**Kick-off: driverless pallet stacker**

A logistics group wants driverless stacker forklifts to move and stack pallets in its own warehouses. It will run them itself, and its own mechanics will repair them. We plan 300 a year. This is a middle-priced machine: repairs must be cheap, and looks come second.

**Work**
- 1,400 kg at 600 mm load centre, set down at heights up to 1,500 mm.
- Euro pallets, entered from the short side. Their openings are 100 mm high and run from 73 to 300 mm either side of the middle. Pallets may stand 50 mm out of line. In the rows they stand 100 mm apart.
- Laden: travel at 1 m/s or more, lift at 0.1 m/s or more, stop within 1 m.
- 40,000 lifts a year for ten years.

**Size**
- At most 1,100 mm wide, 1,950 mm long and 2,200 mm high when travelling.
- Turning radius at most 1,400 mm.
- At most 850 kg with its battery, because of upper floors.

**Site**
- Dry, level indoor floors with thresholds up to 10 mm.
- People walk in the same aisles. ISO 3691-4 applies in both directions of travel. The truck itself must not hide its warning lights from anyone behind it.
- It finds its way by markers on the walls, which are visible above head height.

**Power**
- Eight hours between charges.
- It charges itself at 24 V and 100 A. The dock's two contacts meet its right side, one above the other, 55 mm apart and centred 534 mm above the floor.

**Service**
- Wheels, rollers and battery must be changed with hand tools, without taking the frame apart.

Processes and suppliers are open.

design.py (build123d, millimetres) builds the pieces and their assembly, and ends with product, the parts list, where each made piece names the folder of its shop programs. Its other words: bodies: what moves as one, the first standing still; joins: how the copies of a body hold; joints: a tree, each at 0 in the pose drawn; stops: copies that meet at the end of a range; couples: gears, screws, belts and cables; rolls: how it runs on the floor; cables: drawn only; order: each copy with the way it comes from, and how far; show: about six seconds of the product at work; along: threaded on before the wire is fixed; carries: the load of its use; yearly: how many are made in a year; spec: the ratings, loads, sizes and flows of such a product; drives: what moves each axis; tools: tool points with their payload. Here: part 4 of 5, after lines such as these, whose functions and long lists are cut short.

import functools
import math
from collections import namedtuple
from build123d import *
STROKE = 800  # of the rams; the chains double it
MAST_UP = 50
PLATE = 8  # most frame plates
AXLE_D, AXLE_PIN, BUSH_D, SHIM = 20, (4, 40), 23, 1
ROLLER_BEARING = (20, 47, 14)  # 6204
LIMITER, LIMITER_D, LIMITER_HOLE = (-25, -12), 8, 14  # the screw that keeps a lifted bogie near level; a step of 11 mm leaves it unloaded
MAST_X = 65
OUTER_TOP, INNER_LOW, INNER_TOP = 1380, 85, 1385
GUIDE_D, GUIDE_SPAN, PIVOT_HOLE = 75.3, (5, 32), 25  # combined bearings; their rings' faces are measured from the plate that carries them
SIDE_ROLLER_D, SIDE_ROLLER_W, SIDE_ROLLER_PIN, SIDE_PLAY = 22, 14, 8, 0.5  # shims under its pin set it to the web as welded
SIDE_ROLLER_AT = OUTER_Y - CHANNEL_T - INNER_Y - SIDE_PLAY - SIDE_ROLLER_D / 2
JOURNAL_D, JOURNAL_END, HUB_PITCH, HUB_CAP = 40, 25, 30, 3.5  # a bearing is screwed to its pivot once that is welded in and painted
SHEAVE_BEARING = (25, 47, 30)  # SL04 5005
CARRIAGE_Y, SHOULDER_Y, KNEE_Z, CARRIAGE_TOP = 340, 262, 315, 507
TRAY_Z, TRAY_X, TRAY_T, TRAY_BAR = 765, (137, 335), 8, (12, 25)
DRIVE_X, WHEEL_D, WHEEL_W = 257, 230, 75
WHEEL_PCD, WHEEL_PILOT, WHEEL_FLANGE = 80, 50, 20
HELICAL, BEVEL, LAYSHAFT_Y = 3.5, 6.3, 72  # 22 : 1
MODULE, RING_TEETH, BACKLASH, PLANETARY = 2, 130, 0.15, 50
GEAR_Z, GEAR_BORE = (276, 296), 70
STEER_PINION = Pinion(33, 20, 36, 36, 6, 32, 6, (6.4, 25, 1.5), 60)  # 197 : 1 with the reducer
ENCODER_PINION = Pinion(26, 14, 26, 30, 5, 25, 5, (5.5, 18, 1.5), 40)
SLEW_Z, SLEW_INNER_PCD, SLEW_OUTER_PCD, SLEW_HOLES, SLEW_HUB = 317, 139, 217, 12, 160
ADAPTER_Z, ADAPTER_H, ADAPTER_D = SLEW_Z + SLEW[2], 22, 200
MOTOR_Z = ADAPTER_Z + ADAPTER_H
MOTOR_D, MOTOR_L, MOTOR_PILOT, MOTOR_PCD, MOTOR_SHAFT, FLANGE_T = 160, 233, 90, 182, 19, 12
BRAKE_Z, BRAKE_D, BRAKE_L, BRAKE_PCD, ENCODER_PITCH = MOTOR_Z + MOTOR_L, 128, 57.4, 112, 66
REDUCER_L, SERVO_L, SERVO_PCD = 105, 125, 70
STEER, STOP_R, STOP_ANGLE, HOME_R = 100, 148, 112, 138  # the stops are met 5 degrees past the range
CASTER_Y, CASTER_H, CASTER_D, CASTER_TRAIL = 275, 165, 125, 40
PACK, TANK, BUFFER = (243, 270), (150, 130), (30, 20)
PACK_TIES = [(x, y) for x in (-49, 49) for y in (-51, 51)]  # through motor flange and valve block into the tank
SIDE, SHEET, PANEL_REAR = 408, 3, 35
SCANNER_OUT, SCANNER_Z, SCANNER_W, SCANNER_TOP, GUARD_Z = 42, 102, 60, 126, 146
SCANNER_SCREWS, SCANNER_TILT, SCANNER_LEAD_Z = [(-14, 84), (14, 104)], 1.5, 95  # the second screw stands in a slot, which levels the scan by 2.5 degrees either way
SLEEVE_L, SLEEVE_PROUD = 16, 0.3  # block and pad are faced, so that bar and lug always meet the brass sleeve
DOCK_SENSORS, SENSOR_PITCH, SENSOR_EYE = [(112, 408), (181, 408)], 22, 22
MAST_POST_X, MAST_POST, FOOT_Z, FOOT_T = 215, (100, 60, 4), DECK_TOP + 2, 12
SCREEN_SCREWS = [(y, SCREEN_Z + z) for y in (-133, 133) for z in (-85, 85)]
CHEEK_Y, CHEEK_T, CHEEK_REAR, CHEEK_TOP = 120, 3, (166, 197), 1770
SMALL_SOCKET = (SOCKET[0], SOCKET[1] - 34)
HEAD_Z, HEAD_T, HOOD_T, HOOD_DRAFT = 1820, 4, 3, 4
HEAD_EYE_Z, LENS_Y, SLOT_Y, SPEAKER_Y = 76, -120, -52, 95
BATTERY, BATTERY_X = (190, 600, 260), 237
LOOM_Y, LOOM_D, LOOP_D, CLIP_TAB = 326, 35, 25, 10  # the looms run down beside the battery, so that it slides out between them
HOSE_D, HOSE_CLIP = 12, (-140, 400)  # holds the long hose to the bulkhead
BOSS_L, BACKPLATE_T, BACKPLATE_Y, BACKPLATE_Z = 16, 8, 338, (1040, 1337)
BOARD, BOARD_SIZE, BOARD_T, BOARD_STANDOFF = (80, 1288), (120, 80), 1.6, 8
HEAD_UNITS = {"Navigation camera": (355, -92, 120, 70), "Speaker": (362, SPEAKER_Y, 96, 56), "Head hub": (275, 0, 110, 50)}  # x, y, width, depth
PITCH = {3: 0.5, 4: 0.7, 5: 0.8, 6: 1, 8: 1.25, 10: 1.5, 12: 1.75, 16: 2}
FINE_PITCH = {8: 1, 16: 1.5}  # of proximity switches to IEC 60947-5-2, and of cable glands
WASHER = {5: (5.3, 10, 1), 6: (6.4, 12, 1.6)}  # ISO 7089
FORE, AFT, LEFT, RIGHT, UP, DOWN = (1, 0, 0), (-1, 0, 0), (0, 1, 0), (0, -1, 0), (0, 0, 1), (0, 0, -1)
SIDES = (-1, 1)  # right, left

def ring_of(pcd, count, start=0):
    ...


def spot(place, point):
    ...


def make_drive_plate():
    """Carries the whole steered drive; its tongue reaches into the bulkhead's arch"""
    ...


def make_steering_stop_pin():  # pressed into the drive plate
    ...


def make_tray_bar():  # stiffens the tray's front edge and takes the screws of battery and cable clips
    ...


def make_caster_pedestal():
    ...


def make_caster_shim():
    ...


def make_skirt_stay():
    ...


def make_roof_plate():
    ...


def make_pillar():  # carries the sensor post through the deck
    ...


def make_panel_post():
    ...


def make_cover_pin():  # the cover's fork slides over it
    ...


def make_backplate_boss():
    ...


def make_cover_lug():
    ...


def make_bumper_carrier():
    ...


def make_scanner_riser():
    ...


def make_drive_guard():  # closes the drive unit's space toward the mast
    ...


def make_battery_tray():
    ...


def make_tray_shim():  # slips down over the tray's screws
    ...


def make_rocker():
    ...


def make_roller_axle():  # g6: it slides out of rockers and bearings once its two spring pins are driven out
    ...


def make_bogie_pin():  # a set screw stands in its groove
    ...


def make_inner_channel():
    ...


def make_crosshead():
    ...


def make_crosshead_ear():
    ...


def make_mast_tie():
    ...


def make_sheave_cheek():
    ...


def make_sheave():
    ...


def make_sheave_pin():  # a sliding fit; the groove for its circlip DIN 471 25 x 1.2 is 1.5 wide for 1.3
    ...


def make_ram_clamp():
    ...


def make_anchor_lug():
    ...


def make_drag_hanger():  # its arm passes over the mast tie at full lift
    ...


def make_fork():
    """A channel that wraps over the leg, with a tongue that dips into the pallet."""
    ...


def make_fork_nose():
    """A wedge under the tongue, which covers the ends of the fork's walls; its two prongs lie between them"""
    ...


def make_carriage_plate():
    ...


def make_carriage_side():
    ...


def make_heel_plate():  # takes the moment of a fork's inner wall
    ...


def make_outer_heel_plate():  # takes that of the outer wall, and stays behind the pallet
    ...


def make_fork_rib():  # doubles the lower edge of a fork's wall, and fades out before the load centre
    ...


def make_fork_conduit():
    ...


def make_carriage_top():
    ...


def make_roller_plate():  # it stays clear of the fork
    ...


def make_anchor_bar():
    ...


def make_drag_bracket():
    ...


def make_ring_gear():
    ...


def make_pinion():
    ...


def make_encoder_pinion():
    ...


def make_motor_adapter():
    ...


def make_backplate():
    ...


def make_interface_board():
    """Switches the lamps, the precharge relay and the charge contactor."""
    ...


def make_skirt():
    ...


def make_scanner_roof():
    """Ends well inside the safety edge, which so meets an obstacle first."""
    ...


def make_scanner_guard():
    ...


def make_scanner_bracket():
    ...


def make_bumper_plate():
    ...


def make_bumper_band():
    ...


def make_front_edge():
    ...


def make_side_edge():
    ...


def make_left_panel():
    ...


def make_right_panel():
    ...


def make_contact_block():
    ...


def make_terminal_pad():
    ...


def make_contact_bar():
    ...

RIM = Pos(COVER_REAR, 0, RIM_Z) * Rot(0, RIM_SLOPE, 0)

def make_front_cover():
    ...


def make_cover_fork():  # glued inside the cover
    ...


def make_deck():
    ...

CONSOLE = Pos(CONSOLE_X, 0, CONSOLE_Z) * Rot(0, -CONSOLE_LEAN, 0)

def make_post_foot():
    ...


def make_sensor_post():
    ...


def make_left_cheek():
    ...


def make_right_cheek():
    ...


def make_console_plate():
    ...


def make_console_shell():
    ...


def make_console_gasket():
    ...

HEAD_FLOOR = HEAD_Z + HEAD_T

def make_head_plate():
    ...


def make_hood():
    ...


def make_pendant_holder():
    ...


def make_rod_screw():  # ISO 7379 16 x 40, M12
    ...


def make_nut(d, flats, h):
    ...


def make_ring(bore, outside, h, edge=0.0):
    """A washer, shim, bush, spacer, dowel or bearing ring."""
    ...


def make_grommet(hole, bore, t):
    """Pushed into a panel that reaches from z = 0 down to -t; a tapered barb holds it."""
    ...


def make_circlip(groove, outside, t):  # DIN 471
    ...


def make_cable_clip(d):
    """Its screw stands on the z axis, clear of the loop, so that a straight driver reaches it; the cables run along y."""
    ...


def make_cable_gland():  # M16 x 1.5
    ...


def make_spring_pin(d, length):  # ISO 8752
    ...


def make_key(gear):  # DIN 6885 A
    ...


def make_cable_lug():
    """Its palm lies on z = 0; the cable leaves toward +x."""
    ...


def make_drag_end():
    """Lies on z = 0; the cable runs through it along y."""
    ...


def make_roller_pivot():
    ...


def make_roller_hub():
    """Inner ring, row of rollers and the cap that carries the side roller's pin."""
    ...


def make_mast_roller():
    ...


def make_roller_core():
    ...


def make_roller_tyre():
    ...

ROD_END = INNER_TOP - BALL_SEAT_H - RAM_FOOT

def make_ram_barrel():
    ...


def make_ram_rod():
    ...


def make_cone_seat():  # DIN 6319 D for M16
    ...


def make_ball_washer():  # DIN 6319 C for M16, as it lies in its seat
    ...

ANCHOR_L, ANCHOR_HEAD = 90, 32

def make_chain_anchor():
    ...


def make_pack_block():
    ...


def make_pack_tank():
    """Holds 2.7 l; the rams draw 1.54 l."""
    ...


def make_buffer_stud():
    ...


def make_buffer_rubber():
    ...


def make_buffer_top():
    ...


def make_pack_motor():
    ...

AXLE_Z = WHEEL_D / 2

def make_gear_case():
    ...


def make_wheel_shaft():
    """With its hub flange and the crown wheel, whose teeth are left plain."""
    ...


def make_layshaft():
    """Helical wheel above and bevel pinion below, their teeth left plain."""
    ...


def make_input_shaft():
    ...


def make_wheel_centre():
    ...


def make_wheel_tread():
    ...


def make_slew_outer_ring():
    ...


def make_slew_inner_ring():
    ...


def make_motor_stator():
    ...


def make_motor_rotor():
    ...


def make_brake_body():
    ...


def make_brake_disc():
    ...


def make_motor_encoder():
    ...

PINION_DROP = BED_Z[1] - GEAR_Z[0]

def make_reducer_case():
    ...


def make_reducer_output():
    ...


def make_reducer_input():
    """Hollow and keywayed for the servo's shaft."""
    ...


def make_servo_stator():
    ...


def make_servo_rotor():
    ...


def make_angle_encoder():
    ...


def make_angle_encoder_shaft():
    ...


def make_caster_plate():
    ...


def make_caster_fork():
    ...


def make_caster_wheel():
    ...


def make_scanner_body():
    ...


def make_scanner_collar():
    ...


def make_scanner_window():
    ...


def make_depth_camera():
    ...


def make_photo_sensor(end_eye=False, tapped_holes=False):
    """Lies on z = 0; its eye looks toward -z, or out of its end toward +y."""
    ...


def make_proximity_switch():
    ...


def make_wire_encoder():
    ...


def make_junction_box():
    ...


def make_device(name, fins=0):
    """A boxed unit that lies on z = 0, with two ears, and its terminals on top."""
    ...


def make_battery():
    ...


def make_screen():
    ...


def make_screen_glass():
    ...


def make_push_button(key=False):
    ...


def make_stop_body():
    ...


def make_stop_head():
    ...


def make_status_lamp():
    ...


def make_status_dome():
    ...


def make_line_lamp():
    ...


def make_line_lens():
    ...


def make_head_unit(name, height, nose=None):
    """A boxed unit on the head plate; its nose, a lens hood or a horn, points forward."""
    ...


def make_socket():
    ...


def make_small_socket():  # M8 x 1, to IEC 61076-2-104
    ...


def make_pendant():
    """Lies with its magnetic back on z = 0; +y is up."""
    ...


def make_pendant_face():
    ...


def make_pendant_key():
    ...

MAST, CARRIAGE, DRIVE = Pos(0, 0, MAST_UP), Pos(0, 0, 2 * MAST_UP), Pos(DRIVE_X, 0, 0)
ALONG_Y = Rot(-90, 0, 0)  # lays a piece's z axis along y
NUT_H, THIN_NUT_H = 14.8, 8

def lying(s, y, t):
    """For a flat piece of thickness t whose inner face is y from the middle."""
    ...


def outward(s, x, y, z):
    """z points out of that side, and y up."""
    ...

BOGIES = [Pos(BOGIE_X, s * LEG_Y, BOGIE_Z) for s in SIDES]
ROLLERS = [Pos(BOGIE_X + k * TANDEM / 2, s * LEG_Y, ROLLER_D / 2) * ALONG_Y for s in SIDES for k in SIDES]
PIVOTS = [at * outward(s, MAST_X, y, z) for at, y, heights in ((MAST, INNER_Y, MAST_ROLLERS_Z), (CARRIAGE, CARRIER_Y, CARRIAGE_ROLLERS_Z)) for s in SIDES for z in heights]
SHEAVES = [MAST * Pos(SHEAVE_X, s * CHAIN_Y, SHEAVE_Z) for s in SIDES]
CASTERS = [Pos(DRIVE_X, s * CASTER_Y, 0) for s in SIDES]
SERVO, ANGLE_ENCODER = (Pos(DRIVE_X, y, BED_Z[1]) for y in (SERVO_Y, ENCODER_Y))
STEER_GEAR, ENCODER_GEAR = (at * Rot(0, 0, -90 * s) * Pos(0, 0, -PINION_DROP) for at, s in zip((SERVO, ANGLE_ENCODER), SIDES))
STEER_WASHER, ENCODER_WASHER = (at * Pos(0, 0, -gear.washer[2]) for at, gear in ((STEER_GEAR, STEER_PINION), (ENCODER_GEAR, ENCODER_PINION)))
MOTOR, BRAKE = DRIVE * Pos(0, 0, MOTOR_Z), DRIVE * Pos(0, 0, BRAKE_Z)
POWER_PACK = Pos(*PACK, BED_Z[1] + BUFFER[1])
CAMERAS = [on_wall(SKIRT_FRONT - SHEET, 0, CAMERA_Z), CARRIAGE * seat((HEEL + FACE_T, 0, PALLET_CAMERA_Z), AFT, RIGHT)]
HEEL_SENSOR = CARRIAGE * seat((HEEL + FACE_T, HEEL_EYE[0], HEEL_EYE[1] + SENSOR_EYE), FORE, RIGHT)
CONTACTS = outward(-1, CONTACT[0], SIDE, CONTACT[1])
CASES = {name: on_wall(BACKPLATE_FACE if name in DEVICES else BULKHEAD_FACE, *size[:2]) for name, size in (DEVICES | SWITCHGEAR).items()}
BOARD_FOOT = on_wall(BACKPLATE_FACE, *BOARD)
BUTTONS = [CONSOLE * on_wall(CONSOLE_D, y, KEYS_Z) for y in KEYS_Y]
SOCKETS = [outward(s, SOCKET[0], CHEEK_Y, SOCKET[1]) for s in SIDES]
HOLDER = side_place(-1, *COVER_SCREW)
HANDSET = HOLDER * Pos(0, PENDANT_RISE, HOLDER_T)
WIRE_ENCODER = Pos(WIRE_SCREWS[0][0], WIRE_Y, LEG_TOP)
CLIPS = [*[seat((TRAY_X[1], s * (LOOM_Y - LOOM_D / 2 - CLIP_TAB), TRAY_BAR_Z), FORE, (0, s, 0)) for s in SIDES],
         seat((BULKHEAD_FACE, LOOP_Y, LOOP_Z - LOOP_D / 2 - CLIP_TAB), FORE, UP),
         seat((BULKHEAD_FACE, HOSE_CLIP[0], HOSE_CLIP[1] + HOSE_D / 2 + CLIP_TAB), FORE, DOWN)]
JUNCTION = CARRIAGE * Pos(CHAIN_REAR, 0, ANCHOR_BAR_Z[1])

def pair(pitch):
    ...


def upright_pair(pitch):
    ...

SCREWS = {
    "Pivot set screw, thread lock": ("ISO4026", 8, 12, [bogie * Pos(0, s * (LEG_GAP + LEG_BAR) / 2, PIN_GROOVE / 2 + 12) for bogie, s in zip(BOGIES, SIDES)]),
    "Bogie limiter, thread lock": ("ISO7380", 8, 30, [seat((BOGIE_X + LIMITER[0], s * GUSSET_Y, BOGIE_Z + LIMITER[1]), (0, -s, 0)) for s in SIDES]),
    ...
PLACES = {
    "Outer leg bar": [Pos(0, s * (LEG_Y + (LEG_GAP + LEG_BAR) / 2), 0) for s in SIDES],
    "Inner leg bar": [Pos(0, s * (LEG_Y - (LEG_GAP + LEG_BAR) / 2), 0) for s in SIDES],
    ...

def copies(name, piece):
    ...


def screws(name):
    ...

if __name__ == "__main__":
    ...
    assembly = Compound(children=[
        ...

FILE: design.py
        make_drive_plate(),  # Drive plate-1
        *copies("Caster pedestal", make_caster_pedestal()),  # Caster pedestal
        *copies("Skirt stay", make_skirt_stay()),  # Skirt stay
        make_roof_plate(),  # Roof plate-1
        *copies("Pillar", make_pillar()),  # Pillar
        *copies("Panel post", make_panel_post()),  # Panel post
        *copies("Cover pin", make_cover_pin()),  # Cover pin
        *copies("Backplate boss", make_backplate_boss()),  # Backplate boss
        *copies("Cover lug", make_cover_lug()),  # Cover lug
        make_bumper_carrier(),  # Bumper carrier-1
        make_scanner_riser(),  # Scanner riser-1
        make_drive_guard(),  # Drive guard-1
        make_battery_tray(),  # Battery tray-1
        make_tray_bar(),  # Tray bar-1
        *copies("Tray shim", make_tray_shim()),  # Tray shim
        *copies("Rocker", make_rocker()),  # Rocker
        *copies("Rocker bush", make_ring(AXLE_D, BUSH_D, PLATE, 0.3)),  # Rocker bush
        *copies("Roller axle", make_roller_axle()),  # Roller axle
        *copies("Roller core", make_roller_core()),  # Roller core
        *copies("Roller tyre", make_roller_tyre()),  # Roller tyre
        *copies("Roller bearing inner", make_ring(ROLLER_BEARING[0], 28.6, ROLLER_BEARING[2], 0.6)),  # Roller bearing inner
        *copies("Roller bearing outer", make_ring(28.7, *ROLLER_BEARING[1:], 0.6)),  # Roller bearing outer
        *copies("Roller shim", make_ring(AXLE_D + 0.1, 28, SHIM)),  # Roller shim
        *copies("Bogie pin", make_bogie_pin()),  # Bogie pin
        *copies("Axle pin", make_spring_pin(*AXLE_PIN)),  # Axle pin
        *copies("Caster shim", make_caster_shim()),  # Caster shim
        *copies("Caster plate", make_caster_plate()),  # Caster plate
        *copies("Caster fork", make_caster_fork()),  # Caster fork
        *copies("Caster wheel", make_caster_wheel()),  # Caster wheel
        *copies("Inner channel", make_inner_channel()),  # Inner channel
        MAST * make_crosshead(),  # Crosshead-1
        *copies("Crosshead ear", make_crosshead_ear()),  # Crosshead ear
        MAST * make_mast_tie(),  # Mast tie-1
        *copies("Sheave cheek", make_sheave_cheek()),  # Sheave cheek
        *copies("Sheave", make_sheave()),  # Sheave
        *copies("Sheave bearing inner", make_ring(SHEAVE_BEARING[0], 34, SHEAVE_BEARING[2], 0.3)),  # Sheave bearing inner
        *copies("Sheave bearing outer", make_ring(34.1, SHEAVE_BEARING[1], SHEAVE_BEARING[2] - 1, 0.3)),  # Sheave bearing outer
        *copies("Sheave pin", make_sheave_pin()),  # Sheave pin
        *copies("Sheave circlip", make_circlip(23.9, 29, 1.2)),  # Sheave circlip
        *copies("Roller pivot", make_roller_pivot()),  # Roller pivot
        *copies("Roller hub", make_roller_hub()),  # Roller hub
        *copies("Mast roller", make_mast_roller()),  # Mast roller
        *copies("Side roller", make_ring(SIDE_ROLLER_PIN + 0.06, SIDE_ROLLER_D, SIDE_ROLLER_W, 0.5)),  # Side roller
        *copies("Ram barrel", make_ram_barrel()),  # Ram barrel
        *copies("Ram rod", make_ram_rod()),  # Ram rod
        *copies("Cone seat", make_cone_seat()),  # Cone seat
        *copies("Ball washer", make_ball_washer()),  # Ball washer
        *copies("Rod screw, thread lock", make_rod_screw()),  # Rod screw, thread lock
        *copies("Ram clamp", make_ram_clamp()),  # Ram clamp
        *copies("Anchor lug", make_anchor_lug()),  # Anchor lug
        *copies("Chain anchor", make_chain_anchor()),  # Chain anchor
        *copies("Anchor lock nut", make_nut(16, 24, THIN_NUT_H)),  # Anchor lock nut
        *copies("Anchor nut", make_nut(16, 24, NUT_H)),  # Anchor nut
        *copies("Fork", make_fork()),  # Fork
        *copies("Fork nose", make_fork_nose()),  # Fork nose
        CARRIAGE * make_carriage_plate(),  # Carriage plate-1
        *copies("Carriage side", make_carriage_side()),  # Carriage side
        CARRIAGE * make_carriage_top(),  # Carriage top-1
        *copies("Heel plate", make_heel_plate()),  # Heel plate
        *copies("Outer heel plate", make_outer_heel_plate()),  # Outer heel plate
        *copies("Fork rib", make_fork_rib()),  # Fork rib
        *copies("Fork conduit", make_fork_conduit()),  # Fork conduit
        *copies("Roller plate", make_roller_plate()),  # Roller plate
        CARRIAGE * make_anchor_bar(),  # Anchor bar-1
        CARRIAGE * make_drag_bracket(),  # Drag bracket-1
        make_drag_hanger(),  # Drag hanger-1
        *copies("Drag chain end", make_drag_end()),  # Drag chain end
        JUNCTION * make_junction_box(),  # Junction box-1
        *copies("Buffer stud", make_buffer_stud()),  # Buffer stud
        *copies("Buffer rubber", make_buffer_rubber()),  # Buffer rubber
        *copies("Buffer top", make_buffer_top()),  # Buffer top
        POWER_PACK * make_pack_tank(),  # Oil tank-1
        POWER_PACK * make_pack_block(),  # Valve block-1
        POWER_PACK * make_pack_motor(),  # Pump motor-1
        DRIVE * Pos(0, 0, SLEW_Z) * make_slew_outer_ring(),  # Slewing bearing outer-1
        DRIVE * Pos(0, 0, SLEW_Z) * make_slew_inner_ring(),  # Slewing bearing inner-1
        DRIVE * make_ring_gear(),  # Ring gear-1
        DRIVE * Pos(0, 0, ADAPTER_Z) * make_motor_adapter(),  # Motor adapter-1
        DRIVE * make_gear_case(),  # Gear case-1
        DRIVE * make_wheel_shaft(),  # Wheel shaft-1
        DRIVE * Pos(0, LAYSHAFT_Y, 0) * make_layshaft(),  # Layshaft-1
        DRIVE * make_input_shaft(),  # Input shaft-1
        *copies("Wheel shaft bearing", make_ring(40.06, 68, 19, 0.5)),  # Wheel shaft bearing
        DRIVE * Pos(0, 43, AXLE_Z) * ALONG_Y * make_ring(40.02, 56, 5, 0.5),  # Wheel shaft seal-1
        DRIVE * Pos(0, LAYSHAFT_Y, 205) * make_ring(20.06, 42, 30, 0.5),  # Layshaft bearing-1
        DRIVE * Pos(0, 0, GEAR_Z[0] + 10) * make_ring(30.06, 55, 23, 0.5),  # Input bearing-1
        DRIVE * make_wheel_centre(),  # Drive wheel centre-1
        DRIVE * make_wheel_tread(),  # Drive wheel tread-1
        MOTOR * make_motor_stator(),  # Traction stator-1
        MOTOR * make_motor_rotor(),  # Traction rotor-1
        *copies("Motor bearing", make_ring(25.06, 52, 15, 0.5)),  # Motor bearing
        BRAKE * make_brake_body(),  # Brake body-1
        BRAKE * make_brake_disc(),  # Brake disc-1
        BRAKE * Pos(0, 0, BRAKE_L) * make_motor_encoder(),  # Traction encoder-1
        SERVO * make_reducer_case(),  # Steering reducer case-1
        SERVO * Rot(0, 0, 90) * make_reducer_output(),  # Steering reducer output-1
        SERVO * make_reducer_input(),  # Steering reducer input-1
        SERVO * Pos(0, 0, REDUCER_L) * make_servo_stator(),  # Steering stator-1
        SERVO * Pos(0, 0, REDUCER_L) * make_servo_rotor(),  # Steering rotor-1
        ANGLE_ENCODER * make_angle_encoder(),  # Steering encoder-1
        ANGLE_ENCODER * Rot(0, 0, -90) * make_angle_encoder_shaft(),  # Steering encoder shaft-1
        STEER_GEAR * make_pinion(),  # Pinion-1
        STEER_GEAR * make_key(STEER_PINION),  # Pinion key-1
        STEER_WASHER * make_ring(*STEER_PINION.washer),  # Pinion washer-1
        ENCODER_GEAR * make_encoder_pinion(),  # Encoder pinion-1
        ENCODER_GEAR * make_key(ENCODER_PINION),  # Encoder pinion key-1
        ENCODER_WASHER * make_ring(*ENCODER_PINION.washer),  # Encoder pinion washer-1
        *copies("Steering stop pin", make_steering_stop_pin()),  # Steering stop pin
        *copies("Proximity switch", make_proximity_switch()),  # Proximity switch
        *copies("Switch lock nut", make_nut(8, 13, 4)),  # Switch lock nut
        WIRE_ENCODER * make_wire_encoder(),  # Height encoder-1
        Pos(BATTERY_X, 0, TRAY_Z) * make_battery(),  # Battery-1
        make_backplate(),  # Backplate-1
        CASES["Traction drive"] * make_device("Traction drive", fins=5),  # Traction drive-1
        CASES["Steering drive"] * make_device("Steering drive", fins=5),  # Steering drive-1
        CASES["Converter"] * make_device("Converter", fins=5),  # Converter-1
        CASES["Pump drive"] * make_device("Pump drive", fins=5),  # Pump drive-1
        CASES["Computer"] * make_device("Computer", fins=5),  # Computer-1
        CASES["Network switch"] * make_device("Network switch"),  # Network switch-1
        CASES["Safety controller"] * make_device("Safety controller"),  # Safety controller-1
        CASES["Main fuse"] * make_device("Main fuse"),  # Main fuse-1
        CASES["Control fuse"] * make_device("Control fuse"),  # Control fuse-1
        CASES["Steering fuse"] * make_device("Steering fuse"),  # Steering fuse-1
        CASES["Precharge relay"] * make_device("Precharge relay"),  # Precharge relay-1
        CASES["Main contactor"] * make_device("Main contactor"),  # Main contactor-1
        CASES["Charge contactor"] * make_device("Charge contactor"),  # Charge contactor-1
        *copies("Board spacer", make_ring(3.2, 6, BOARD_STANDOFF)),  # Board spacer
        BOARD_FOOT * Pos(0, 0, BOARD_STANDOFF) * make_interface_board(),  # Interface board-1
        make_bumper_plate(),  # Bumper plate-1
        make_bumper_band(),  # Bumper band-1
        make_front_edge(),  # Front safety edge-1
        *copies("Side safety edge", make_side_edge()),  # Side safety edge
        make_skirt(),  # Skirt-1
        *copies("Scanner roof", make_scanner_roof()),  # Scanner roof
        *copies("Scanner guard", make_scanner_guard()),  # Scanner guard
        *copies("Scanner bracket", make_scanner_bracket()),  # Scanner bracket
        *copies("Scanner body", make_scanner_body()),  # Scanner body
        *copies("Scanner collar", make_scanner_collar()),  # Scanner collar
        *copies("Scanner window", make_scanner_window()),  # Scanner window
        CAMERAS[0] * make_depth_camera(),  # Depth camera-1
        CAMERAS[1] * make_depth_camera(),  # Pallet camera-1
        *copies("Fork sensor", make_photo_sensor(end_eye=True)),  # Fork sensor
        HEEL_SENSOR * make_photo_sensor(),  # Heel sensor-1
        *copies("Dock sensor", make_photo_sensor(tapped_holes=True)),  # Dock sensor
        lying(-1, SIDE - SHEET, SHEET) * make_right_panel(),  # Right panel-1
        lying(1, SIDE - SHEET, SHEET) * make_left_panel(),  # Left panel-1
        CONTACTS * make_contact_block(),  # Contact block-1
        *copies("Contact bar", make_contact_bar()),  # Contact bar
        *copies("Terminal pad", make_terminal_pad()),  # Terminal pad
        *copies("Cable lug", make_cable_lug()),  # Cable lug
        make_front_cover(),  # Front cover-1
        *copies("Cover fork", make_cover_fork()),  # Cover fork
        RIM * make_deck(),  # Deck-1
        *copies("Emergency stop body", make_stop_body()),  # Emergency stop body
        *copies("Emergency stop head", make_stop_head()),  # Emergency stop head
        make_post_foot(),  # Post foot-1
        make_sensor_post(),  # Sensor post-1
        make_right_cheek(),  # Right cheek-1
        make_left_cheek(),  # Left cheek-1
        CONSOLE * make_console_plate(),  # Console plate-1
        CONSOLE * make_console_shell(),  # Console shell-1
        CONSOLE * make_console_gasket(),  # Console gasket-1
        CONSOLE * make_screen(),  # Touchscreen-1
        CONSOLE * make_screen_glass(),  # Touchscreen glass-1
        *copies("Push button", make_push_button()),  # Push button
        BUTTONS[1] * make_push_button(key=True),  # Key switch-1
        *copies("Panel nut", make_ring(22, 29, 5, 0.5)),  # Panel nut
        SOCKETS[0] * make_socket(),  # Pendant socket-1
        SOCKETS[1] * make_socket(),  # Service socket-1
        outward(-1, SMALL_SOCKET[0], CHEEK_Y, SMALL_SOCKET[1]) * make_small_socket(),  # Diagnostic socket-1
        make_head_plate(),  # Head plate-1
        Pos(0, 0, HEAD_FLOOR) * make_hood(),  # Hood-1
        Pos(*HEAD_UNITS["Navigation camera"][:2], HEAD_FLOOR) * make_head_unit("Navigation camera", 108, (LENS_Y, 44)),  # Navigation camera-1
        Pos(*HEAD_UNITS["Speaker"][:2], HEAD_FLOOR) * make_head_unit("Speaker", 118, (SPEAKER_Y, 74)),  # Speaker-1
        Pos(*HEAD_UNITS["Head hub"][:2], HEAD_FLOOR) * make_head_unit("Head hub", 40),  # Head hub-1
        *copies("Status lamp", make_status_lamp()),  # Status lamp
        *copies("Status dome", make_status_dome()),  # Status dome
        *copies("Line lamp", make_line_lamp()),  # Line lamp
        *copies("Line lens", make_line_lens()),  # Line lens
        HOLDER * make_pendant_holder(),  # Pendant holder-1
        HANDSET * make_pendant(),  # Pendant-1
        HANDSET * make_pendant_face(),  # Pendant face-1
        HANDSET * make_ring(0, 42, 8, 0.5),  # Pendant magnet-1
        *copies("Pendant key", make_pendant_key()),  # Pendant key
        *copies("Scanner grommet", make_grommet(12, 8, SHEET)),  # Scanner grommet
        *copies("Gusset grommet", make_grommet(12, 8, PLATE)),  # Gusset grommet
        *copies("Console grommet", make_grommet(12, 8, SHEET)),  # Console grommet
        *copies("Cable gland", make_cable_gland()),  # Cable gland
        *copies("Loom clip", make_cable_clip(LOOM_D)),  # Loom clip
        CLIPS[2] * make_cable_clip(LOOP_D),  # Loop clip-1
        CLIPS[3] * make_cable_clip(HOSE_D),  # Hose clip-1
        *copies("Backplate grommet", make_grommet(22, 16, BACKPLATE_T)),  # Backplate grommet
        *copies("Post grommet", make_grommet(16, 10, MAST_POST[2])),  # Post grommet
        *copies("Head grommet", make_grommet(10, 6, HEAD_T)),  # Head grommet
        *copies("Contact block washer", make_ring(*WASHER[5])),  # Contact block washer
        *copies("Contact washer", make_ring(6.4, 18, WASHER[6][2])),  # Contact washer
        *copies("Contact sleeve", make_ring(6.4, 10, SLEEVE_L)),  # Contact sleeve
        *copies("Contact block nut", make_nut(5, 8, 4.7)),  # Contact block nut
        *copies("Cover washer", make_ring(*WASHER[6])),  # Cover washer
        *copies("Deck washer", make_ring(*WASHER[6])),  # Deck washer
        *copies("Hood washer", make_ring(*WASHER[6])),  # Hood washer
        *screws("Pivot set screw, thread lock"),  # Pivot set screw, thread lock
        *screws("Bogie limiter, thread lock"),  # Bogie limiter, thread lock
        *screws("Ram set screw, thread lock"),  # Ram set screw, thread lock
        *screws("Caster screw, thread lock"),  # Caster screw, thread lock
        *screws("Drive plate screw, thread lock"),  # Drive plate screw, thread lock
        *screws("Bearing screw"),  # Bearing screw
        *screws("Gearbox screw"),  # Gearbox screw
        *screws("Wheel screw, thread lock"),  # Wheel screw, thread lock
        *screws("Motor screw"),  # Motor screw
        *screws("Brake screw"),  # Brake screw
        *screws("Encoder screw, thread lock"),  # Encoder screw, thread lock
        *screws("Servo screw"),  # Servo screw
        *screws("Servo flange screw"),  # Servo flange screw
        *screws("Pinion screw, thread lock"),  # Pinion screw, thread lock
        *screws("Encoder pinion screw, thread lock"),  # Encoder pinion screw, thread lock
        *screws("Pack screw, thread lock"),  # Pack screw, thread lock
        *screws("Pack tie screw"),  # Pack tie screw
        *screws("Clamp screw"),  # Clamp screw
        *screws("Sheave screw, thread lock"),  # Sheave screw, thread lock
        *screws("Hub screw, thread lock"),  # Hub screw, thread lock
        *screws("Lug screw, thread lock"),  # Lug screw, thread lock
        *screws("Hanger screw, thread lock"),  # Hanger screw, thread lock
        *screws("Drag chain screw, nylon patch"),  # Drag chain screw, nylon patch
        *screws("Tray screw, thread lock"),  # Tray screw, thread lock
        *screws("Battery screw, thread lock"),  # Battery screw, thread lock
        *screws("Battery stop screw, thread lock"),  # Battery stop screw, thread lock
        *screws("Clip screw, thread lock"),  # Clip screw, thread lock
        *screws("Backplate screw, thread lock"),  # Backplate screw, thread lock
        *screws("Device screw, nylon patch"),  # Device screw, nylon patch
        *screws("Switchgear screw, thread lock"),  # Switchgear screw, thread lock
        *screws("Board screw"),  # Board screw
        *screws("Wire encoder screw, thread lock"),  # Wire encoder screw, thread lock
        *screws("Junction screw, thread lock"),  # Junction screw, thread lock
        *screws("Sensor screw"),  # Sensor screw
        *screws("Camera screw, thread lock"),  # Camera screw, thread lock
        *screws("Scanner screw, thread lock"),  # Scanner screw, thread lock
        *screws("Bumper screw, thread lock"),  # Bumper screw, thread lock
        *screws("Skirt screw, thread lock"),  # Skirt screw, thread lock
        *screws("Panel screw, thread lock"),  # Panel screw, thread lock
        *screws("Contact block screw, thread lock"),  # Contact block screw, thread lock
        *screws("Contact screw"),  # Contact screw
        *screws("Terminal screw"),  # Terminal screw
        *screws("Dock sensor screw"),  # Dock sensor screw
        *screws("Cover screw, nylon patch"),  # Cover screw, nylon patch
        *screws("Holder screw, nylon patch"),  # Holder screw, nylon patch
        *screws("Deck screw, nylon patch"),  # Deck screw, nylon patch
        *screws("Post screw"),  # Post screw
        *screws("Screen screw, thread lock"),  # Screen screw, thread lock
        *screws("Socket screw, thread lock"),  # Socket screw, thread lock
        *screws("Head unit screw, nylon patch"),  # Head unit screw, nylon patch
        *screws("Lamp screw, thread lock"),  # Lamp screw, thread lock
        *screws("Hood screw, nylon patch"),  # Hood screw, nylon patch
    ])


# ==== The product

def every(*names):
    return [f"{name}-{k + 1}" for name in names for k in range(len(PLACES.get(name, [0])))]


def some(name, *numbers):
    return [f"{name}-{k}" for k in numbers]


def share(name, k, parts=2):
    """The k-th of equal shares of a piece's copies: of two, 0 is the right side's and 1 the left's."""
    names = every(name)
    return names[k * len(names) // parts:(k + 1) * len(names) // parts]


def made(material, finish, *names):
    return {name: {"folder": name.lower().replace(" ", "_"), "material": material, "finish": finish} for name in names}


def bought(what, material, finish, grams, threads=()):
    return {"bought": what, "material": material, "finish": finish, "grams": grams, **({"threads": list(threads)} if threads else {})}


def thread(d, a, b, male=False, pitch=None):
    return {"male": male, "d": d, "pitch": pitch or PITCH[d], "from": list(a), "to": list(b)}


def tapped_down(d, spots, z0, z1):
    return [thread(d, (*p, z0), (*p, z1)) for p in spots]


STEEL, DARK, BLACK, RED, YELLOW = "structural steel S355", "#2b2f3a paint", "#1d1f26 plastic", "#dc1f2e plastic", "#f2b31a plastic"
GEARBOX = "helical bevel wheel gearbox 22:1, upright input, taper roller bearings, 1200 kg wheel load"
TRACTION_MOTOR = "traction motor 24 V 2.2 kW, 6.3 N m, 3320 rpm, 105 A"
HOLDING_BRAKE = "spring-applied brake 16 N m, 24 V, bore 19, with flange"
REDUCER = "planetary reducer 50:1, size 80, 110 N m, output bearings 2.5 kN radial, keyed hollow input 14"
STEERING_SERVO = "servo motor 24 V 200 W, 0.64 N m, 3000 rpm, 13 A, frame 60, keyed shaft 14 x 30, with encoder"
ABSOLUTE_ENCODER = "multi-turn absolute safety encoder 58, CANopen Safety, PL d"
SLEWING = "slewing crossed roller bearing 115 x 240 x 28, sealed, static 135 kN, through holes in both rings"
RAM = "single-acting hydraulic cylinder, 35 mm plunger x 800 stroke, 210 bar, with hose-burst valve"
HYDRAULIC_PACK = "hydraulic power pack 24 V 2.2 kW, 6.6 l/min, 200 bar, 2.5 l tank, with check, relief and proportional lowering valves and a lowering flow regulator"
RUBBER_BUFFER = "rubber buffer mount 30 x 20 M8, stud 20 mm and tapped hole"
# A castor gives at 700 N, so the two take a quarter of the cabinet's weight and the drive wheel keeps 4 kN; its swing arm and spring are drawn rigid
CASTER = "spring-loaded swivel castor 125 x 50 polyurethane, 150 N/mm, adjustable preload, with end stop, plate 136 x 108, 500 kg"
LOAD_ROLLER = "load roller 76 x 70, polyurethane 93 Shore A on a steel core, bored for two 6204, 600 kg"
SPHERICAL_WASHER = "spherical washer with conical seat DIN 6319 C and D for M16"
GUIDE_ROLLER = "combined mast bearing 75.3 x 40, with shim-adjusted side roller, static 57 kN"
PULLEY_BEARING = "full-complement roller bearing SL04 5005, 25 x 47 x 30, sealed, static 65 kN"
LIDAR = "safety laser scanner 270 degrees, 24 V 4 W"
STOP = "emergency stop button 22 mm, 40 mm head, twist release, 2 NC, with yellow disc"
MONITOR = "12.1 inch panel-mount touchscreen 24 V 12 W"
BEACON = "LED status lamp 24 V 2 W, green, 22 mm mounting"
LINE_LIGHT = "LED line lamp 24 V 6 W, blue"
HAND_PENDANT = "hand pendant 24 V with selector and three keys"
DRIVE_WHEEL = "drive wheel 230 x 75, polyurethane on cast iron, 1200 kg"
EDGE = "pressure-sensitive safety edge 38 x 23, EPDM, self-adhesive"
PANEL_THREAD = [thread(22, (0, 0, -14), (0, 0, -0.5), True, 1.5)]

PIECES = {
    **made(STEEL, DARK, "Sill", "Outer leg bar", "Inner leg bar", "Leg plate", "Leg end", "Mast foot", "Outer channel", "Ram seat", "Side wall", "Bulkhead",
           "Drive plate",
           "Caster pedestal", "Skirt stay", "Roof plate", "Pillar", "Panel post", "Cover pin", "Backplate boss", "Bumper carrier", "Scanner riser",
           "Inner channel", "Crosshead",
           "Crosshead ear", "Mast tie", "Sheave cheek", "Fork", "Carriage plate", "Carriage side", "Carriage top", "Roller plate", "Anchor bar", "Ram clamp",
           "Anchor lug",
           "Post foot", "Sensor post", "Drive shelf", "Mast head tie", "Tray bar", "Heel plate", "Outer heel plate", "Fork rib", "Fork conduit",
           "Drag bracket", "Drag hanger", "Pendant holder"),
    **made("mild steel S235", DARK, "Cover lug", "Drive guard", "Battery tray", "Bumper plate", "Bumper band", "Skirt", "Scanner roof", "Scanner guard",
           "Scanner bracket", "Right panel",
           "Left panel", "Right cheek", "Left cheek", "Console plate", "Head plate"),
    **made(STEEL, "zinc steel", "Rocker"),
    **made("mild steel S235", "zinc steel", "Caster shim", "Tray shim"),
    **made("alloy steel 42CrMo4", "blackened steel", "Roller axle", "Bogie pin", "Sheave", "Sheave pin", "Ring gear", "Pinion", "Encoder pinion"),
    **made("aluminium 6061-T6", "aluminium", "Motor adapter"),
    **made("aluminium 5052-H32", "aluminium", "Backplate"),
    **made("ABS", RED, "Front cover", "Cover fork"),
    **made("ABS", "#262a36 plastic", "Deck", "Console shell", "Hood"),
    **made("acetal (POM)", BLACK, "Contact block", "Terminal pad"),
    **made("copper", "#c9b4a6 metal", "Contact bar"),
    **made("FR4", "green", "Interface board"),
    **made(STEEL, DARK, "Fork nose"),
    **made(STEEL, "blackened steel", "Steering stop pin"),
    **made(STEEL, DARK, "Mast stiffener"),
    **{name: {"bought": f"{head} M{d}x{length}", "finish": "zinc steel"} for name, (head, d, length, _) in SCREWS.items()},
    "Roller bearing inner": {"bought": "BEARING 6204"},
    "Roller bearing outer": {"bought": "BEARING 6204"},
    **{name: {"bought": f"ISO7089 M{d}"} for name, d in (("Contact block washer", 5), ("Cover washer", 6), ("Deck washer", 6), ("Hood washer", 6))},
    **{name: {**bought(f"push-in rubber grommet for a {hole} mm hole, {hole} x {bore}, {t} mm panel", "rubber", "black rubber", grams), "flexible": True}
       for name, hole, bore, t, grams in (("Scanner grommet", 12, 8, SHEET, 1), ("Gusset grommet", 12, 8, PLATE, 1.5),
                                          ("Console grommet", 12, 8, SHEET, 1),
                                          ("Backplate grommet", 22, 16, BACKPLATE_T, 2.5), ("Post grommet", 16, 10, MAST_POST[2], 1.8),
                                          ("Head grommet", 10, 6, HEAD_T, 0.8))},
    "Anchor nut": {"bought": "ISO4032 M16"},
    "Anchor lock nut": {"bought": "ISO4035 M16"},
    "Switch lock nut": {"bought": f"ISO4035 M8x{FINE_PITCH[8]}"},
    "Axle pin": bought("slotted spring pin ISO 8752 4 x 40, heavy duty", "spring steel", "blackened steel", 2.4),
    "Rocker bush": bought("wrapped bronze bush 20 x 23 x 8", "phosphor bronze", "bronze", 7),
    "Roller shim": bought("shim ring DIN 988 20 x 28 x 1", "spring steel", "steel", 2),
    "Roller core": bought(LOAD_ROLLER, "steel", "steel", 760),
    "Roller tyre": bought(LOAD_ROLLER, "polyurethane", "#7a3a22 plastic", 140),
    "Caster plate": bought(CASTER, "mild steel S235", "zinc steel", 850),
    "Caster fork": bought(CASTER, "mild steel S235", "zinc steel", 1400),
    "Caster wheel": bought(CASTER, "polyurethane on cast iron", "#7a3a22 plastic", 1900),
    "Sheave bearing inner": bought(PULLEY_BEARING, "bearing steel", "ground steel", 90),
    "Sheave bearing outer": bought(PULLEY_BEARING, "bearing steel", "ground steel", 150),
    "Sheave circlip": {**bought("shaft circlip DIN 471 25 x 1.2, groove 23.9 x 1.3", "spring steel", "blackened steel", 2), "flexible": True},
    "Roller pivot": bought("weld-in pivot for a combined mast bearing 75.3 x 40, spigot 25 x 4", STEEL, "steel", 220, tapped_down(4, pair(HUB_PITCH), JOURNAL_END, JOURNAL_END - 12)),
    "Roller hub": bought(GUIDE_ROLLER, "bearing steel", "ground steel", 260),
    "Side roller": bought(GUIDE_ROLLER, "bearing steel", "ground steel", 35),
    "Mast roller": bought(GUIDE_ROLLER, "bearing steel", "ground steel", 470),
    "Ram barrel": bought(RAM, "steel", DARK, 6900),
    "Ram rod": bought(RAM, "steel C45", "chrome", 6600, tapped_down(12, [(0, 0)], ROD_END, ROD_END - 28)),
    "Cone seat": bought(SPHERICAL_WASHER, "case-hardening steel", "blackened steel", 19),
    "Ball washer": bought(SPHERICAL_WASHER, "case-hardening steel", "blackened steel", 12),
    "Rod screw, thread lock": bought("shoulder screw 16 x 40, M12, ISO 7379, 12.9", "alloy steel", "blackened steel", 110, [thread(12, (0, 0, 0), (0, 0, -18), True)]),
    "Drag chain end": bought("end bracket with strain relief, for a drag chain 20 x 20, bend radius 90", "PA6", BLACK, 15),
    "Chain anchor": bought("leaf chain anchor bolt M16 for BL534, with pin", "alloy steel", "zinc steel", 220, [thread(16, (0, 0, 0), (0, 0, -ANCHOR_L), True)]),
    "Buffer stud": bought(RUBBER_BUFFER, "steel", "zinc steel", 18, [thread(8, (0, 0, 0), (0, 0, -20), True)]),
    "Buffer rubber": bought(RUBBER_BUFFER, "chloroprene rubber", "black rubber", 13),
    "Buffer top": bought(RUBBER_BUFFER, "steel", "zinc steel", 13, tapped_down(8, [(0, 0)], BUFFER[1], BUFFER[1] - 7)),
    "Oil tank": bought(HYDRAULIC_PACK, "steel", "#d9d9d0 paint", 7300, tapped_down(6, PACK_TIES, 176, 167)),
    "Valve block": bought(HYDRAULIC_PACK, "aluminium", "aluminium", 2600),
    "Pump motor": bought(HYDRAULIC_PACK, "steel", "black paint", 9000),
    "Slewing bearing outer": bought(SLEWING, "bearing steel", "ground steel", 3900),
    "Slewing bearing inner": bought(SLEWING, "bearing steel", "ground steel", 2900),
    "Gear case": bought(GEARBOX, "cast iron", "#4b5563 paint", 16500, tapped_down(8, ring_of(SLEW_INNER_PCD, SLEW_HOLES, 15), GEAR_Z[0], 259)),
    "Wheel shaft": bought(GEARBOX, "case-hardening steel", "ground steel", 3500,
                          [thread(12, (x, WHEEL_FLANGE, AXLE_Z + z), (x, 38, AXLE_Z + z)) for x, z in ring_of(WHEEL_PCD, 5, 90)]),
    "Layshaft": bought(GEARBOX, "case-hardening steel", "ground steel", 1250),
    "Input shaft": bought(GEARBOX, "case-hardening steel", "ground steel", 500),
    "Wheel shaft bearing": bought(GEARBOX, "bearing steel", "ground steel", 280),
    "Wheel shaft seal": bought(GEARBOX, "rubber NBR", "black rubber", 12),
    "Layshaft bearing": bought(GEARBOX, "bearing steel", "ground steel", 200),
    "Input bearing": bought(GEARBOX, "bearing steel", "ground steel", 230),
    "Drive wheel centre": bought(DRIVE_WHEEL, "cast iron", "#4b5563 paint", 6800),
    "Drive wheel tread": bought(DRIVE_WHEEL, "polyurethane", "#a52a1e plastic", 1150),
    "Traction stator": bought(TRACTION_MOTOR, "aluminium and electrical steel", "#9aa0a8 paint", 13500, tapped_down(6, ring_of(BRAKE_PCD, 3, 60), MOTOR_L, MOTOR_L - 14)),
    "Traction rotor": bought(TRACTION_MOTOR, "steel", "steel", 6800),
    "Motor bearing": bought(TRACTION_MOTOR, "bearing steel", "ground steel", 130),
    "Brake body": bought(HOLDING_BRAKE, "mild steel S235", "zinc steel", 3100, tapped_down(3, upright_pair(ENCODER_PITCH), BRAKE_L, BRAKE_L - 10)),
    "Brake disc": bought(HOLDING_BRAKE, "steel hub with linings", "blackened steel", 220),

    "Traction encoder": bought("hollow-shaft safety encoder, sine and cosine, 1024 periods, 5 V, PL d", "aluminium", "black paint", 140),
    "Steering reducer case": bought(REDUCER, "aluminium and steel", "aluminium", 1700, tapped_down(5, ring_of(SERVO_PCD, 4, 45), REDUCER_L, REDUCER_L - 14)),
    "Steering reducer output": bought(REDUCER, "steel", "ground steel", 800, tapped_down(STEER_PINION.screw, [(0, 0)], 0.3 - PINION_DROP, 16 - PINION_DROP)),
    "Steering reducer input": bought(REDUCER, "steel", "ground steel", 150),
    "Steering stator": bought(STEERING_SERVO, "aluminium and electrical steel", "black paint", 1000),
    "Steering rotor": bought(STEERING_SERVO, "steel", "steel", 380),
    "Steering encoder": bought(ABSOLUTE_ENCODER, "aluminium", "aluminium", 380),
    "Steering encoder shaft": bought(ABSOLUTE_ENCODER, "stainless steel", "ground steel", 130, tapped_down(ENCODER_PINION.screw, [(0, 0)], 0.3 - PINION_DROP, 16 - PINION_DROP)),
    "Pinion key": bought("parallel key DIN 6885 A 6 x 6 x 32", "steel C45", "steel", 9),
    "Pinion washer": bought("penny washer M6, 25 x 1.5", "steel", "zinc steel", 5),
    "Encoder pinion key": bought("parallel key DIN 6885 A 5 x 5 x 25", "steel C45", "steel", 5),
    "Encoder pinion washer": bought("large washer ISO 7094 M5, 18 x 1.5", "steel", "zinc steel", 3),
    "Proximity switch": bought("inductive proximity switch M8 x 1, 50 long, 24 V, 3 mm range", "stainless steel", "stainless steel", 14,
                               [thread(8, (0, 0, 0), (0, 0, 50), True, FINE_PITCH[8])]),
    "Height encoder": bought("draw-wire safety encoder 2 m, absolute, CANopen Safety, PL d", "aluminium", "aluminium", 700),
    "Junction box": bought("junction box 24 V, three sensor ports and one for Ethernet with power", "PA6", BLACK, 150),
    "Battery": bought("LiFePO4 battery 24 V 180 Ah with protection board on CANopen, thermistors, plug connector with data contacts and two handles", "steel case", "#3b4a5a paint", 52000),
    "Traction drive": bought("traction motor drive 24 V 275 A, CANopen, with logic supply input, brake output and safe torque off", "aluminium", "#30343a paint", 1700),
    "Steering drive": bought("servo drive 24 V 40 A, CANopen, with logic supply input and safe torque off", "aluminium", "#30343a paint", 450),
    "Converter": bought("isolated converter 24 V to 24 V 240 W, with enable input and fused outputs", "aluminium", "aluminium", 450),
    "Pump drive": bought("pump motor drive 24 V 200 A, CANopen, with logic supply input, safe torque off and a current-controlled 2 A valve output with dither",
                         "aluminium", "#30343a paint", 1100),
    "Computer": bought("fanless vehicle computer 24 V 35 W, with CAN, Ethernet, inputs, outputs and inertial sensor", "aluminium", "#6b7280 paint", 1500),
    "Network switch": bought("Ethernet switch with radio 24 V 5 W", "steel", "#2f5fa5 paint", 320),
    "Safety controller": bought("safety controller 24 V 5 W, two channels, with speed monitor, CANopen Safety, three safe torque off outputs and three pairs of "
                                "force-guided relay contacts 6 A, PL d", "PC", YELLOW, 550),
    "Main fuse": bought("fuse 250 A in its holder", "PBT", BLACK, 160),
    "Control fuse": bought("fuse 15 A in its holder", "PBT", BLACK, 45),
    "Steering fuse": bought("fuse 30 A in its holder", "PBT", BLACK, 45),
    "Precharge relay": bought("precharge relay 24 V 10 A with a 10 ohm 50 W resistor", "aluminium", "aluminium", 110),
    "Main contactor": bought("contactor 24 V 250 A, with coil suppressor", "PBT", BLACK, 520),
    "Charge contactor": bought("contactor 24 V 150 A, with coil suppressor", "PBT", BLACK, 450),
    "Cable gland": bought("cable gland M16 x 1.5, cable 4.5 to 10 mm, nylon", "PA6", BLACK, 7, [thread(16, (0, 0, 0), (0, 0, -8), True, FINE_PITCH[16])]),
    "Loom clip": bought("rubber-lined cable clamp 35 mm with a long tab, band 15 wide, M6", "steel", "zinc steel", 22),
    "Loop clip": bought("rubber-lined cable clamp 25 mm with a long tab, band 15 wide, M6", "steel", "zinc steel", 17),
    "Hose clip": bought("rubber-lined cable clamp 12 mm with a long tab, band 15 wide, M6", "steel", "zinc steel", 10),
    "Contact sleeve": bought("brass spacer sleeve 6.4 x 10 x 16", "brass", "brass", 6),
    "Cable lug": bought("tubular cable lug 35 mm2, M6", "copper, tinned", "tin", 14),
    "Contact washer": bought("large washer ISO 7093 M6, 18 x 1.6", "steel", "zinc steel", 3),
    "Contact block nut": {"bought": "ISO4032 M5"},
    "Board spacer": bought("spacer sleeve 3.2 x 6 x 8, aluminium", "aluminium", "aluminium", 0.5),
    "Front safety edge": bought(EDGE + ", bent to the bumper", "rubber EPDM", "#45464c rubber", 650),
    "Side safety edge": bought(EDGE + ", 213 long", "rubber EPDM", "#45464c rubber", 110),
    "Scanner body": bought(LIDAR, "aluminium", "black paint", 200, [thread(4, (x, s * SCANNER_W / 2, z), (x, s * (SCANNER_W / 2 - 8), z)) for s in SIDES for x,
        z in SCANNER_SCREWS]),
    "Scanner collar": bought(LIDAR, "aluminium", "#3fa0dc paint", 90),
    "Scanner window": bought(LIDAR, "PC", "#101018 plastic", 30),
    "Depth camera": bought("stereo depth camera, USB, 5 V 2 W", "aluminium", "#8d9098 paint", 60),
    "Pallet camera": bought("time-of-flight camera, Ethernet, 24 V 5 W", "aluminium", "#8d9098 paint", 70),
    "Fork sensor": bought("photoelectric sensor 24 V, eye in its end, through holes", "PBT", BLACK, 20),
    "Heel sensor": bought("photoelectric sensor 24 V, eye in its face, through holes", "PBT", BLACK, 20),
    "Dock sensor": bought("infrared docking sensor 24 V, tapped holes", "PBT", BLACK, 20, tapped_down(3, pair(SENSOR_PITCH), 0, 12)),
    "Emergency stop body": bought(STOP, "PA6", "#e8d23a plastic", 45, PANEL_THREAD),
    "Emergency stop head": bought(STOP, "PA6", "red plastic", 14),
    "Console gasket": bought("self-adhesive foam tape 4 x 3, closed-cell EPDM", "foam rubber", "black rubber", 3),
    "Touchscreen": bought(MONITOR, "aluminium", "#1d1f26 paint", 1700, [thread(5, (0, y, z), (12, y, z)) for y, z in SCREEN_SCREWS]),
    "Touchscreen glass": bought(MONITOR, "glass", "#9fb0dc plastic", 250),
    "Push button": bought("lit push button 22 mm, 24 V, 1 NO", "stainless steel", "stainless steel", 30, PANEL_THREAD),
    "Key switch": bought("key switch 22 mm, 24 V, with key", "stainless steel", "chrome", 45, PANEL_THREAD),
    "Panel nut": bought("fixing ring M22 x 1.5", "PA6", "grey plastic", 3, [thread(22, (0, 0, 0), (0, 0, 5), pitch=1.5)]),
    "Pendant socket": bought("flanged circular socket 12 poles, with the pendant's plug", "PA6", "#d6c44a plastic", 35),
    "Service socket": bought("flanged circular Ethernet socket, with cap", "PA6", "#2f8fe0 plastic", 30),
    "Diagnostic socket": bought("circular panel socket M8, 4 poles, with cap", "brass, nickel-plated", "nickel", 8, [thread(8, (0, 0, 0), (0, 0, -9), True, FINE_PITCH[8])]),
    "Navigation camera": bought("navigation camera with range finder, Ethernet, 24 V 6 W", "aluminium", "#b9bec8 paint", 700),
    "Speaker": bought("voice alarm speaker 24 V 10 W", "ABS", "#8d9098 plastic", 350),
    "Head hub": bought("distribution box 24 V with Ethernet, 8 ports", "PA6", BLACK, 200),
    "Status lamp": bought(BEACON, "PC", BLACK, 40, PANEL_THREAD),
    "Status dome": bought(BEACON, "PC", "#35e07a plastic", 25),
    "Line lamp": bought(LINE_LIGHT, "aluminium", "#1d1f26 paint", 180, tapped_down(6, [(0, 0)], 0, 12)),
    "Line lens": bought(LINE_LIGHT, "PC", "#3f8cff plastic", 15),
    "Pendant": bought(HAND_PENDANT, "ABS", YELLOW, 330),
    "Pendant face": bought(HAND_PENDANT, "aluminium", "#cfd0d6 paint", 40),
    "Pendant magnet": bought("neodymium pot magnet 42 x 8, 300 N", "neodymium magnet", "zinc steel", 75),
    "Pendant key": bought(HAND_PENDANT, "ABS", BLACK, 3),
}


# ---- What moves as one
GUIDE_PARTS = ("Roller pivot", "Roller hub", "Hub screw, thread lock")
BODIES = {
    "frame": ["Sill-1"],
    "inner mast": [*every("Inner channel", "Crosshead", "Crosshead ear", "Mast tie", "Sheave cheek", "Sheave bearing inner", "Sheave pin",
                          "Sheave screw, thread lock", "Sheave circlip", "Ram rod", "Rod screw, thread lock"),
                   *[c for name in GUIDE_PARTS for c in share(name, 0)], *share("Cone seat", 1), *share("Ball washer", 1)],
    "carriage": [*every("Fork", "Fork nose", "Fork rib", "Fork conduit", "Heel plate", "Outer heel plate", "Carriage plate", "Carriage side", "Carriage top", "Roller plate",
                        "Anchor bar", "Drag bracket", "Junction box", "Junction screw, thread lock", "Pallet camera", "Fork sensor", "Heel sensor", "Sensor screw"),
                 *[c for name in (*GUIDE_PARTS, "Chain anchor", "Anchor nut", "Anchor lock nut", "Camera screw, thread lock", "Drag chain end",
                                  "Drag chain screw, nylon patch") for c in share(name, 1)]],
    "drive unit": every("Slewing bearing inner", "Ring gear", "Motor adapter", "Gear case", "Wheel shaft bearing", "Wheel shaft seal", "Layshaft bearing",
                        "Input bearing",
                        "Gearbox screw", "Traction stator", "Motor bearing", "Motor screw", "Brake body", "Brake screw", "Traction encoder",
                        "Encoder screw, thread lock"),
    "drive wheel": every("Wheel shaft", "Drive wheel centre", "Drive wheel tread", "Wheel screw, thread lock"),
    "layshaft": ["Layshaft-1"],
    "traction rotor": every("Input shaft", "Traction rotor", "Brake disc"),
    "steering pinion": every("Steering reducer output", "Pinion", "Pinion key", "Pinion washer", "Pinion screw, thread lock"),
    "encoder pinion": every("Steering encoder shaft", "Encoder pinion", "Encoder pinion key", "Encoder pinion washer", "Encoder pinion screw, thread lock"),
    "steering rotor": every("Steering reducer input", "Steering rotor"),
}
HANDS = ("right", "left")


def hinge(name, on, at, axis, **more):
    return {"name": name, "type": "hinge", "on": on, "moves": name, "at": list(at), "axis": list(axis), **more}


LIFT_RANGE = [-MAST_UP, STROKE - MAST_UP]
ROCKING = round(math.degrees((LIMITER_HOLE - LIMITER_D) / 2 / math.hypot(*LIMITER)), 1)  # over a threshold, or with the wheels clear of the floor
JOINTS = [
    {"name": "lift", "type": "slide", "on": "frame", "moves": "inner mast", "at": [MAST_X, 0, INNER_TOP + MAST_UP], "axis": list(UP), "range": LIFT_RANGE},
    {"name": "forks", "type": "slide", "on": "inner mast", "moves": "carriage", "at": [MAST_X, 0, KNEE_Z + 2 * MAST_UP], "axis": list(UP), "range": LIFT_RANGE},
    {**hinge("steering", "frame", (DRIVE_X, 0, SLEW_Z), UP, range=[-STEER, STEER]), "moves": "drive unit"},
    {**hinge("traction", "drive unit", (DRIVE_X, 0, AXLE_Z), LEFT), "moves": "drive wheel"},
    hinge("layshaft", "drive unit", (DRIVE_X, LAYSHAFT_Y, 220), UP),
    hinge("traction rotor", "drive unit", (DRIVE_X, 0, MOTOR_Z), UP),
    hinge("steering pinion", "frame", SERVO.position, UP),
    hinge("steering rotor", "frame", spot(SERVO, (0, 0, REDUCER_L)), UP),
    hinge("encoder pinion", "frame", ANGLE_ENCODER.position, UP),
]
WHEELS = [["traction", "Drive wheel tread-1"]]
for k, name in enumerate(("right sheave", "left sheave")):
    BODIES[name] = [f"Sheave-{k + 1}", f"Sheave bearing outer-{k + 1}"]
    JOINTS.append(hinge(name, "inner mast", SHEAVES[k].position, LEFT))
for n, at in enumerate(PIVOTS, 1):
    carrier = "inner mast" if n <= len(PIVOTS) / 2 else "carriage"
    BODIES[f"guide roller {n}"], BODIES[f"side roller {n}"] = [f"Mast roller-{n}"], [f"Side roller-{n}"]
    JOINTS += [hinge(f"guide roller {n}", carrier, spot(at, (0, 0, sum(GUIDE_SPAN) / 2)), LEFT), hinge(f"side roller {n}", carrier, spot(at, (0, 0, SIDE_ROLLER_AT)), FORE)]
for k, hand in enumerate(HANDS):
    BODIES[f"{hand} caster"], BODIES[f"{hand} caster wheel"] = share("Caster fork", k), share("Caster wheel", k)
    BODIES[f"{hand} bogie"] = [c for name in ("Rocker", "Rocker bush", "Roller axle", "Axle pin", "Roller bearing inner", "Roller shim") for c in share(name, k)]
    JOINTS += [hinge(f"{hand} caster", "frame", spot(CASTERS[k], (0, 0, CASTER_H - 15)), UP),
               hinge(f"{hand} caster wheel", f"{hand} caster", PLACES["Caster wheel"][k].position, LEFT),
               hinge(f"{hand} bogie", "frame", BOGIES[k].position, LEFT, range=[-ROCKING, ROCKING], holds_by="load")]
    WHEELS.append([f"{hand} caster wheel", f"Caster wheel-{k + 1}"])
    for n, end in enumerate(("rear", "front"), 2 * k):
        BODIES[f"{hand} {end} roller"] = [c for name in ("Roller core", "Roller tyre", "Roller bearing outer") for c in share(name, n, 4)]
        JOINTS.append(hinge(f"{hand} {end} roller", f"{hand} bogie", ROLLERS[n].position, LEFT))
        WHEELS.append([f"{hand} {end} roller", f"Roller tyre-{n + 1}"])

COUPLES = [
    {"follows": "forks", "drive": "lift", "ratio": 1, "cable": True},
    {"follows": "layshaft", "drive": "traction", "ratio": BEVEL, "between": ["Layshaft-1", "Wheel shaft-1"], "unit": True},
    {"follows": "traction rotor", "drive": "layshaft", "ratio": -HELICAL, "between": ["Input shaft-1", "Layshaft-1"], "unit": True},
    {"follows": "steering pinion", "drive": "steering", "ratio": -RING_TEETH / STEER_PINION.teeth, "between": ["Pinion-1", "Ring gear-1"]},
    {"follows": "encoder pinion", "drive": "steering", "ratio": -RING_TEETH / ENCODER_PINION.teeth, "between": ["Encoder pinion-1", "Ring gear-1"]},
    {"follows": "steering rotor", "drive": "steering pinion", "ratio": PLANETARY, "between": ["Steering reducer input-1", "Steering reducer output-1"], "unit": True},
]


# ---- Joins; the welds are MIG fillets, but for the bevel welds of mast feet and leg plates, the forks' flare welds and the grooves at the mast head ties
def joined(how, *pairs):
    """Each pair names a copy and the copies that it is joined to."""
    return [[a, b, how] for a, *others in pairs for b in others]


POSTS = every("Panel post")
WALL_POSTS, DECK_POSTS, HOOD_POSTS = ([*POSTS[:4], POSTS[16], "Cover pin-1"], [*POSTS[4:8], "Cover pin-2"]), POSTS[8:12], POSTS[12:16]
JOINS = [
    *joined("weld", ("Sill-1", *every("Inner leg bar", "Scanner riser")), ("Scanner riser-1", "Scanner bracket-3"), ("Drive guard-1", "Sill-1", "Bulkhead-1"),
            ("Bulkhead-1", *every("Side wall", "Inner leg bar", "Outer leg bar", "Mast foot", "Mast head tie", "Drive shelf", "Roof plate", "Backplate boss")),
            ("Roof plate-1", *every("Side wall", "Pillar", "Cover lug"), *DECK_POSTS), ("Bumper carrier-1", *every("Ram seat", "Skirt stay")),
            ("Crosshead-1", *every("Inner channel", "Crosshead ear", "Sheave cheek")), ("Mast tie-1", *every("Inner channel")),
            ("Carriage plate-1", *every("Carriage side", "Carriage top", "Roller plate", "Heel plate", "Outer heel plate")),
            ("Anchor bar-1", *every("Roller plate", "Heel plate", "Drag bracket")),
            ("Carriage top-1", *every("Heel plate", "Carriage side")),
            ("Battery tray-1", "Tray bar-1"), ("Bumper plate-1", "Bumper band-1"), ("Skirt-1", *every("Scanner roof", "Scanner guard")),
            ("Sensor post-1", "Post foot-1", "Head plate-1", "Right cheek-1", "Left cheek-1"), ("Console plate-1", "Right cheek-1", "Left cheek-1"),
            ("Head plate-1", *HOOD_POSTS)),
    *[j for k in (0, 1) for j in joined(
        "weld", *[(f"{bar} leg bar-{k + 1}", *share("Leg plate", k), f"Leg end-{k + 1}") for bar in ("Inner", "Outer")],
        (f"Mast foot-{k + 1}", f"Outer leg bar-{k + 1}", f"Outer channel-{k + 1}", f"Side wall-{k + 1}"),
        (f"Mast stiffener-{k + 1}", f"Mast foot-{k + 1}", f"Outer channel-{k + 1}"),
        (f"Outer channel-{k + 1}", f"Ram seat-{k + 1}", f"Side wall-{k + 1}", f"Mast head tie-{k + 1}"),
        (f"Side wall-{k + 1}", *WALL_POSTS[k]), (f"Inner channel-{k + 1}", *share("Roller pivot", k, 4)),
        (f"Roller plate-{k + 1}", *share("Roller pivot", k + 2, 4), "Carriage top-1"),
        (f"Fork-{k + 1}", f"Outer heel plate-{k + 1}", f"Heel plate-{k + 1}", f"Fork nose-{k + 1}", f"Fork conduit-{k + 1}", *share("Fork rib", k)),
        (f"Drive shelf-{k + 1}", f"Side wall-{k + 1}", f"Caster pedestal-{k + 1}", f"Skirt stay-{k + 1}"),
        (f"Scanner roof-{k + 1}", f"Scanner bracket-{k + 1}"))],
    *[j for n in range(4) for j in joined("press", (f"Rocker-{n + 1}", f"Rocker bush-{n + 1}", *share("Axle pin", n, 4)),
                                          (f"Roller core-{n + 1}", *share("Roller bearing outer", n, 4)))],
    *joined("glue", ("Bumper band-1", *every("Front safety edge", "Side safety edge")), ("Front cover-1", *every("Cover fork")),
            ("Pendant-1", "Pendant magnet-1"), ("Console plate-1", "Console gasket-1"), ("Touchscreen-1", "Touchscreen glass-1")),
    *joined("press", *zip(every("Sheave"), every("Sheave bearing outer")), ("Drive plate-1", *every("Steering stop pin"))),
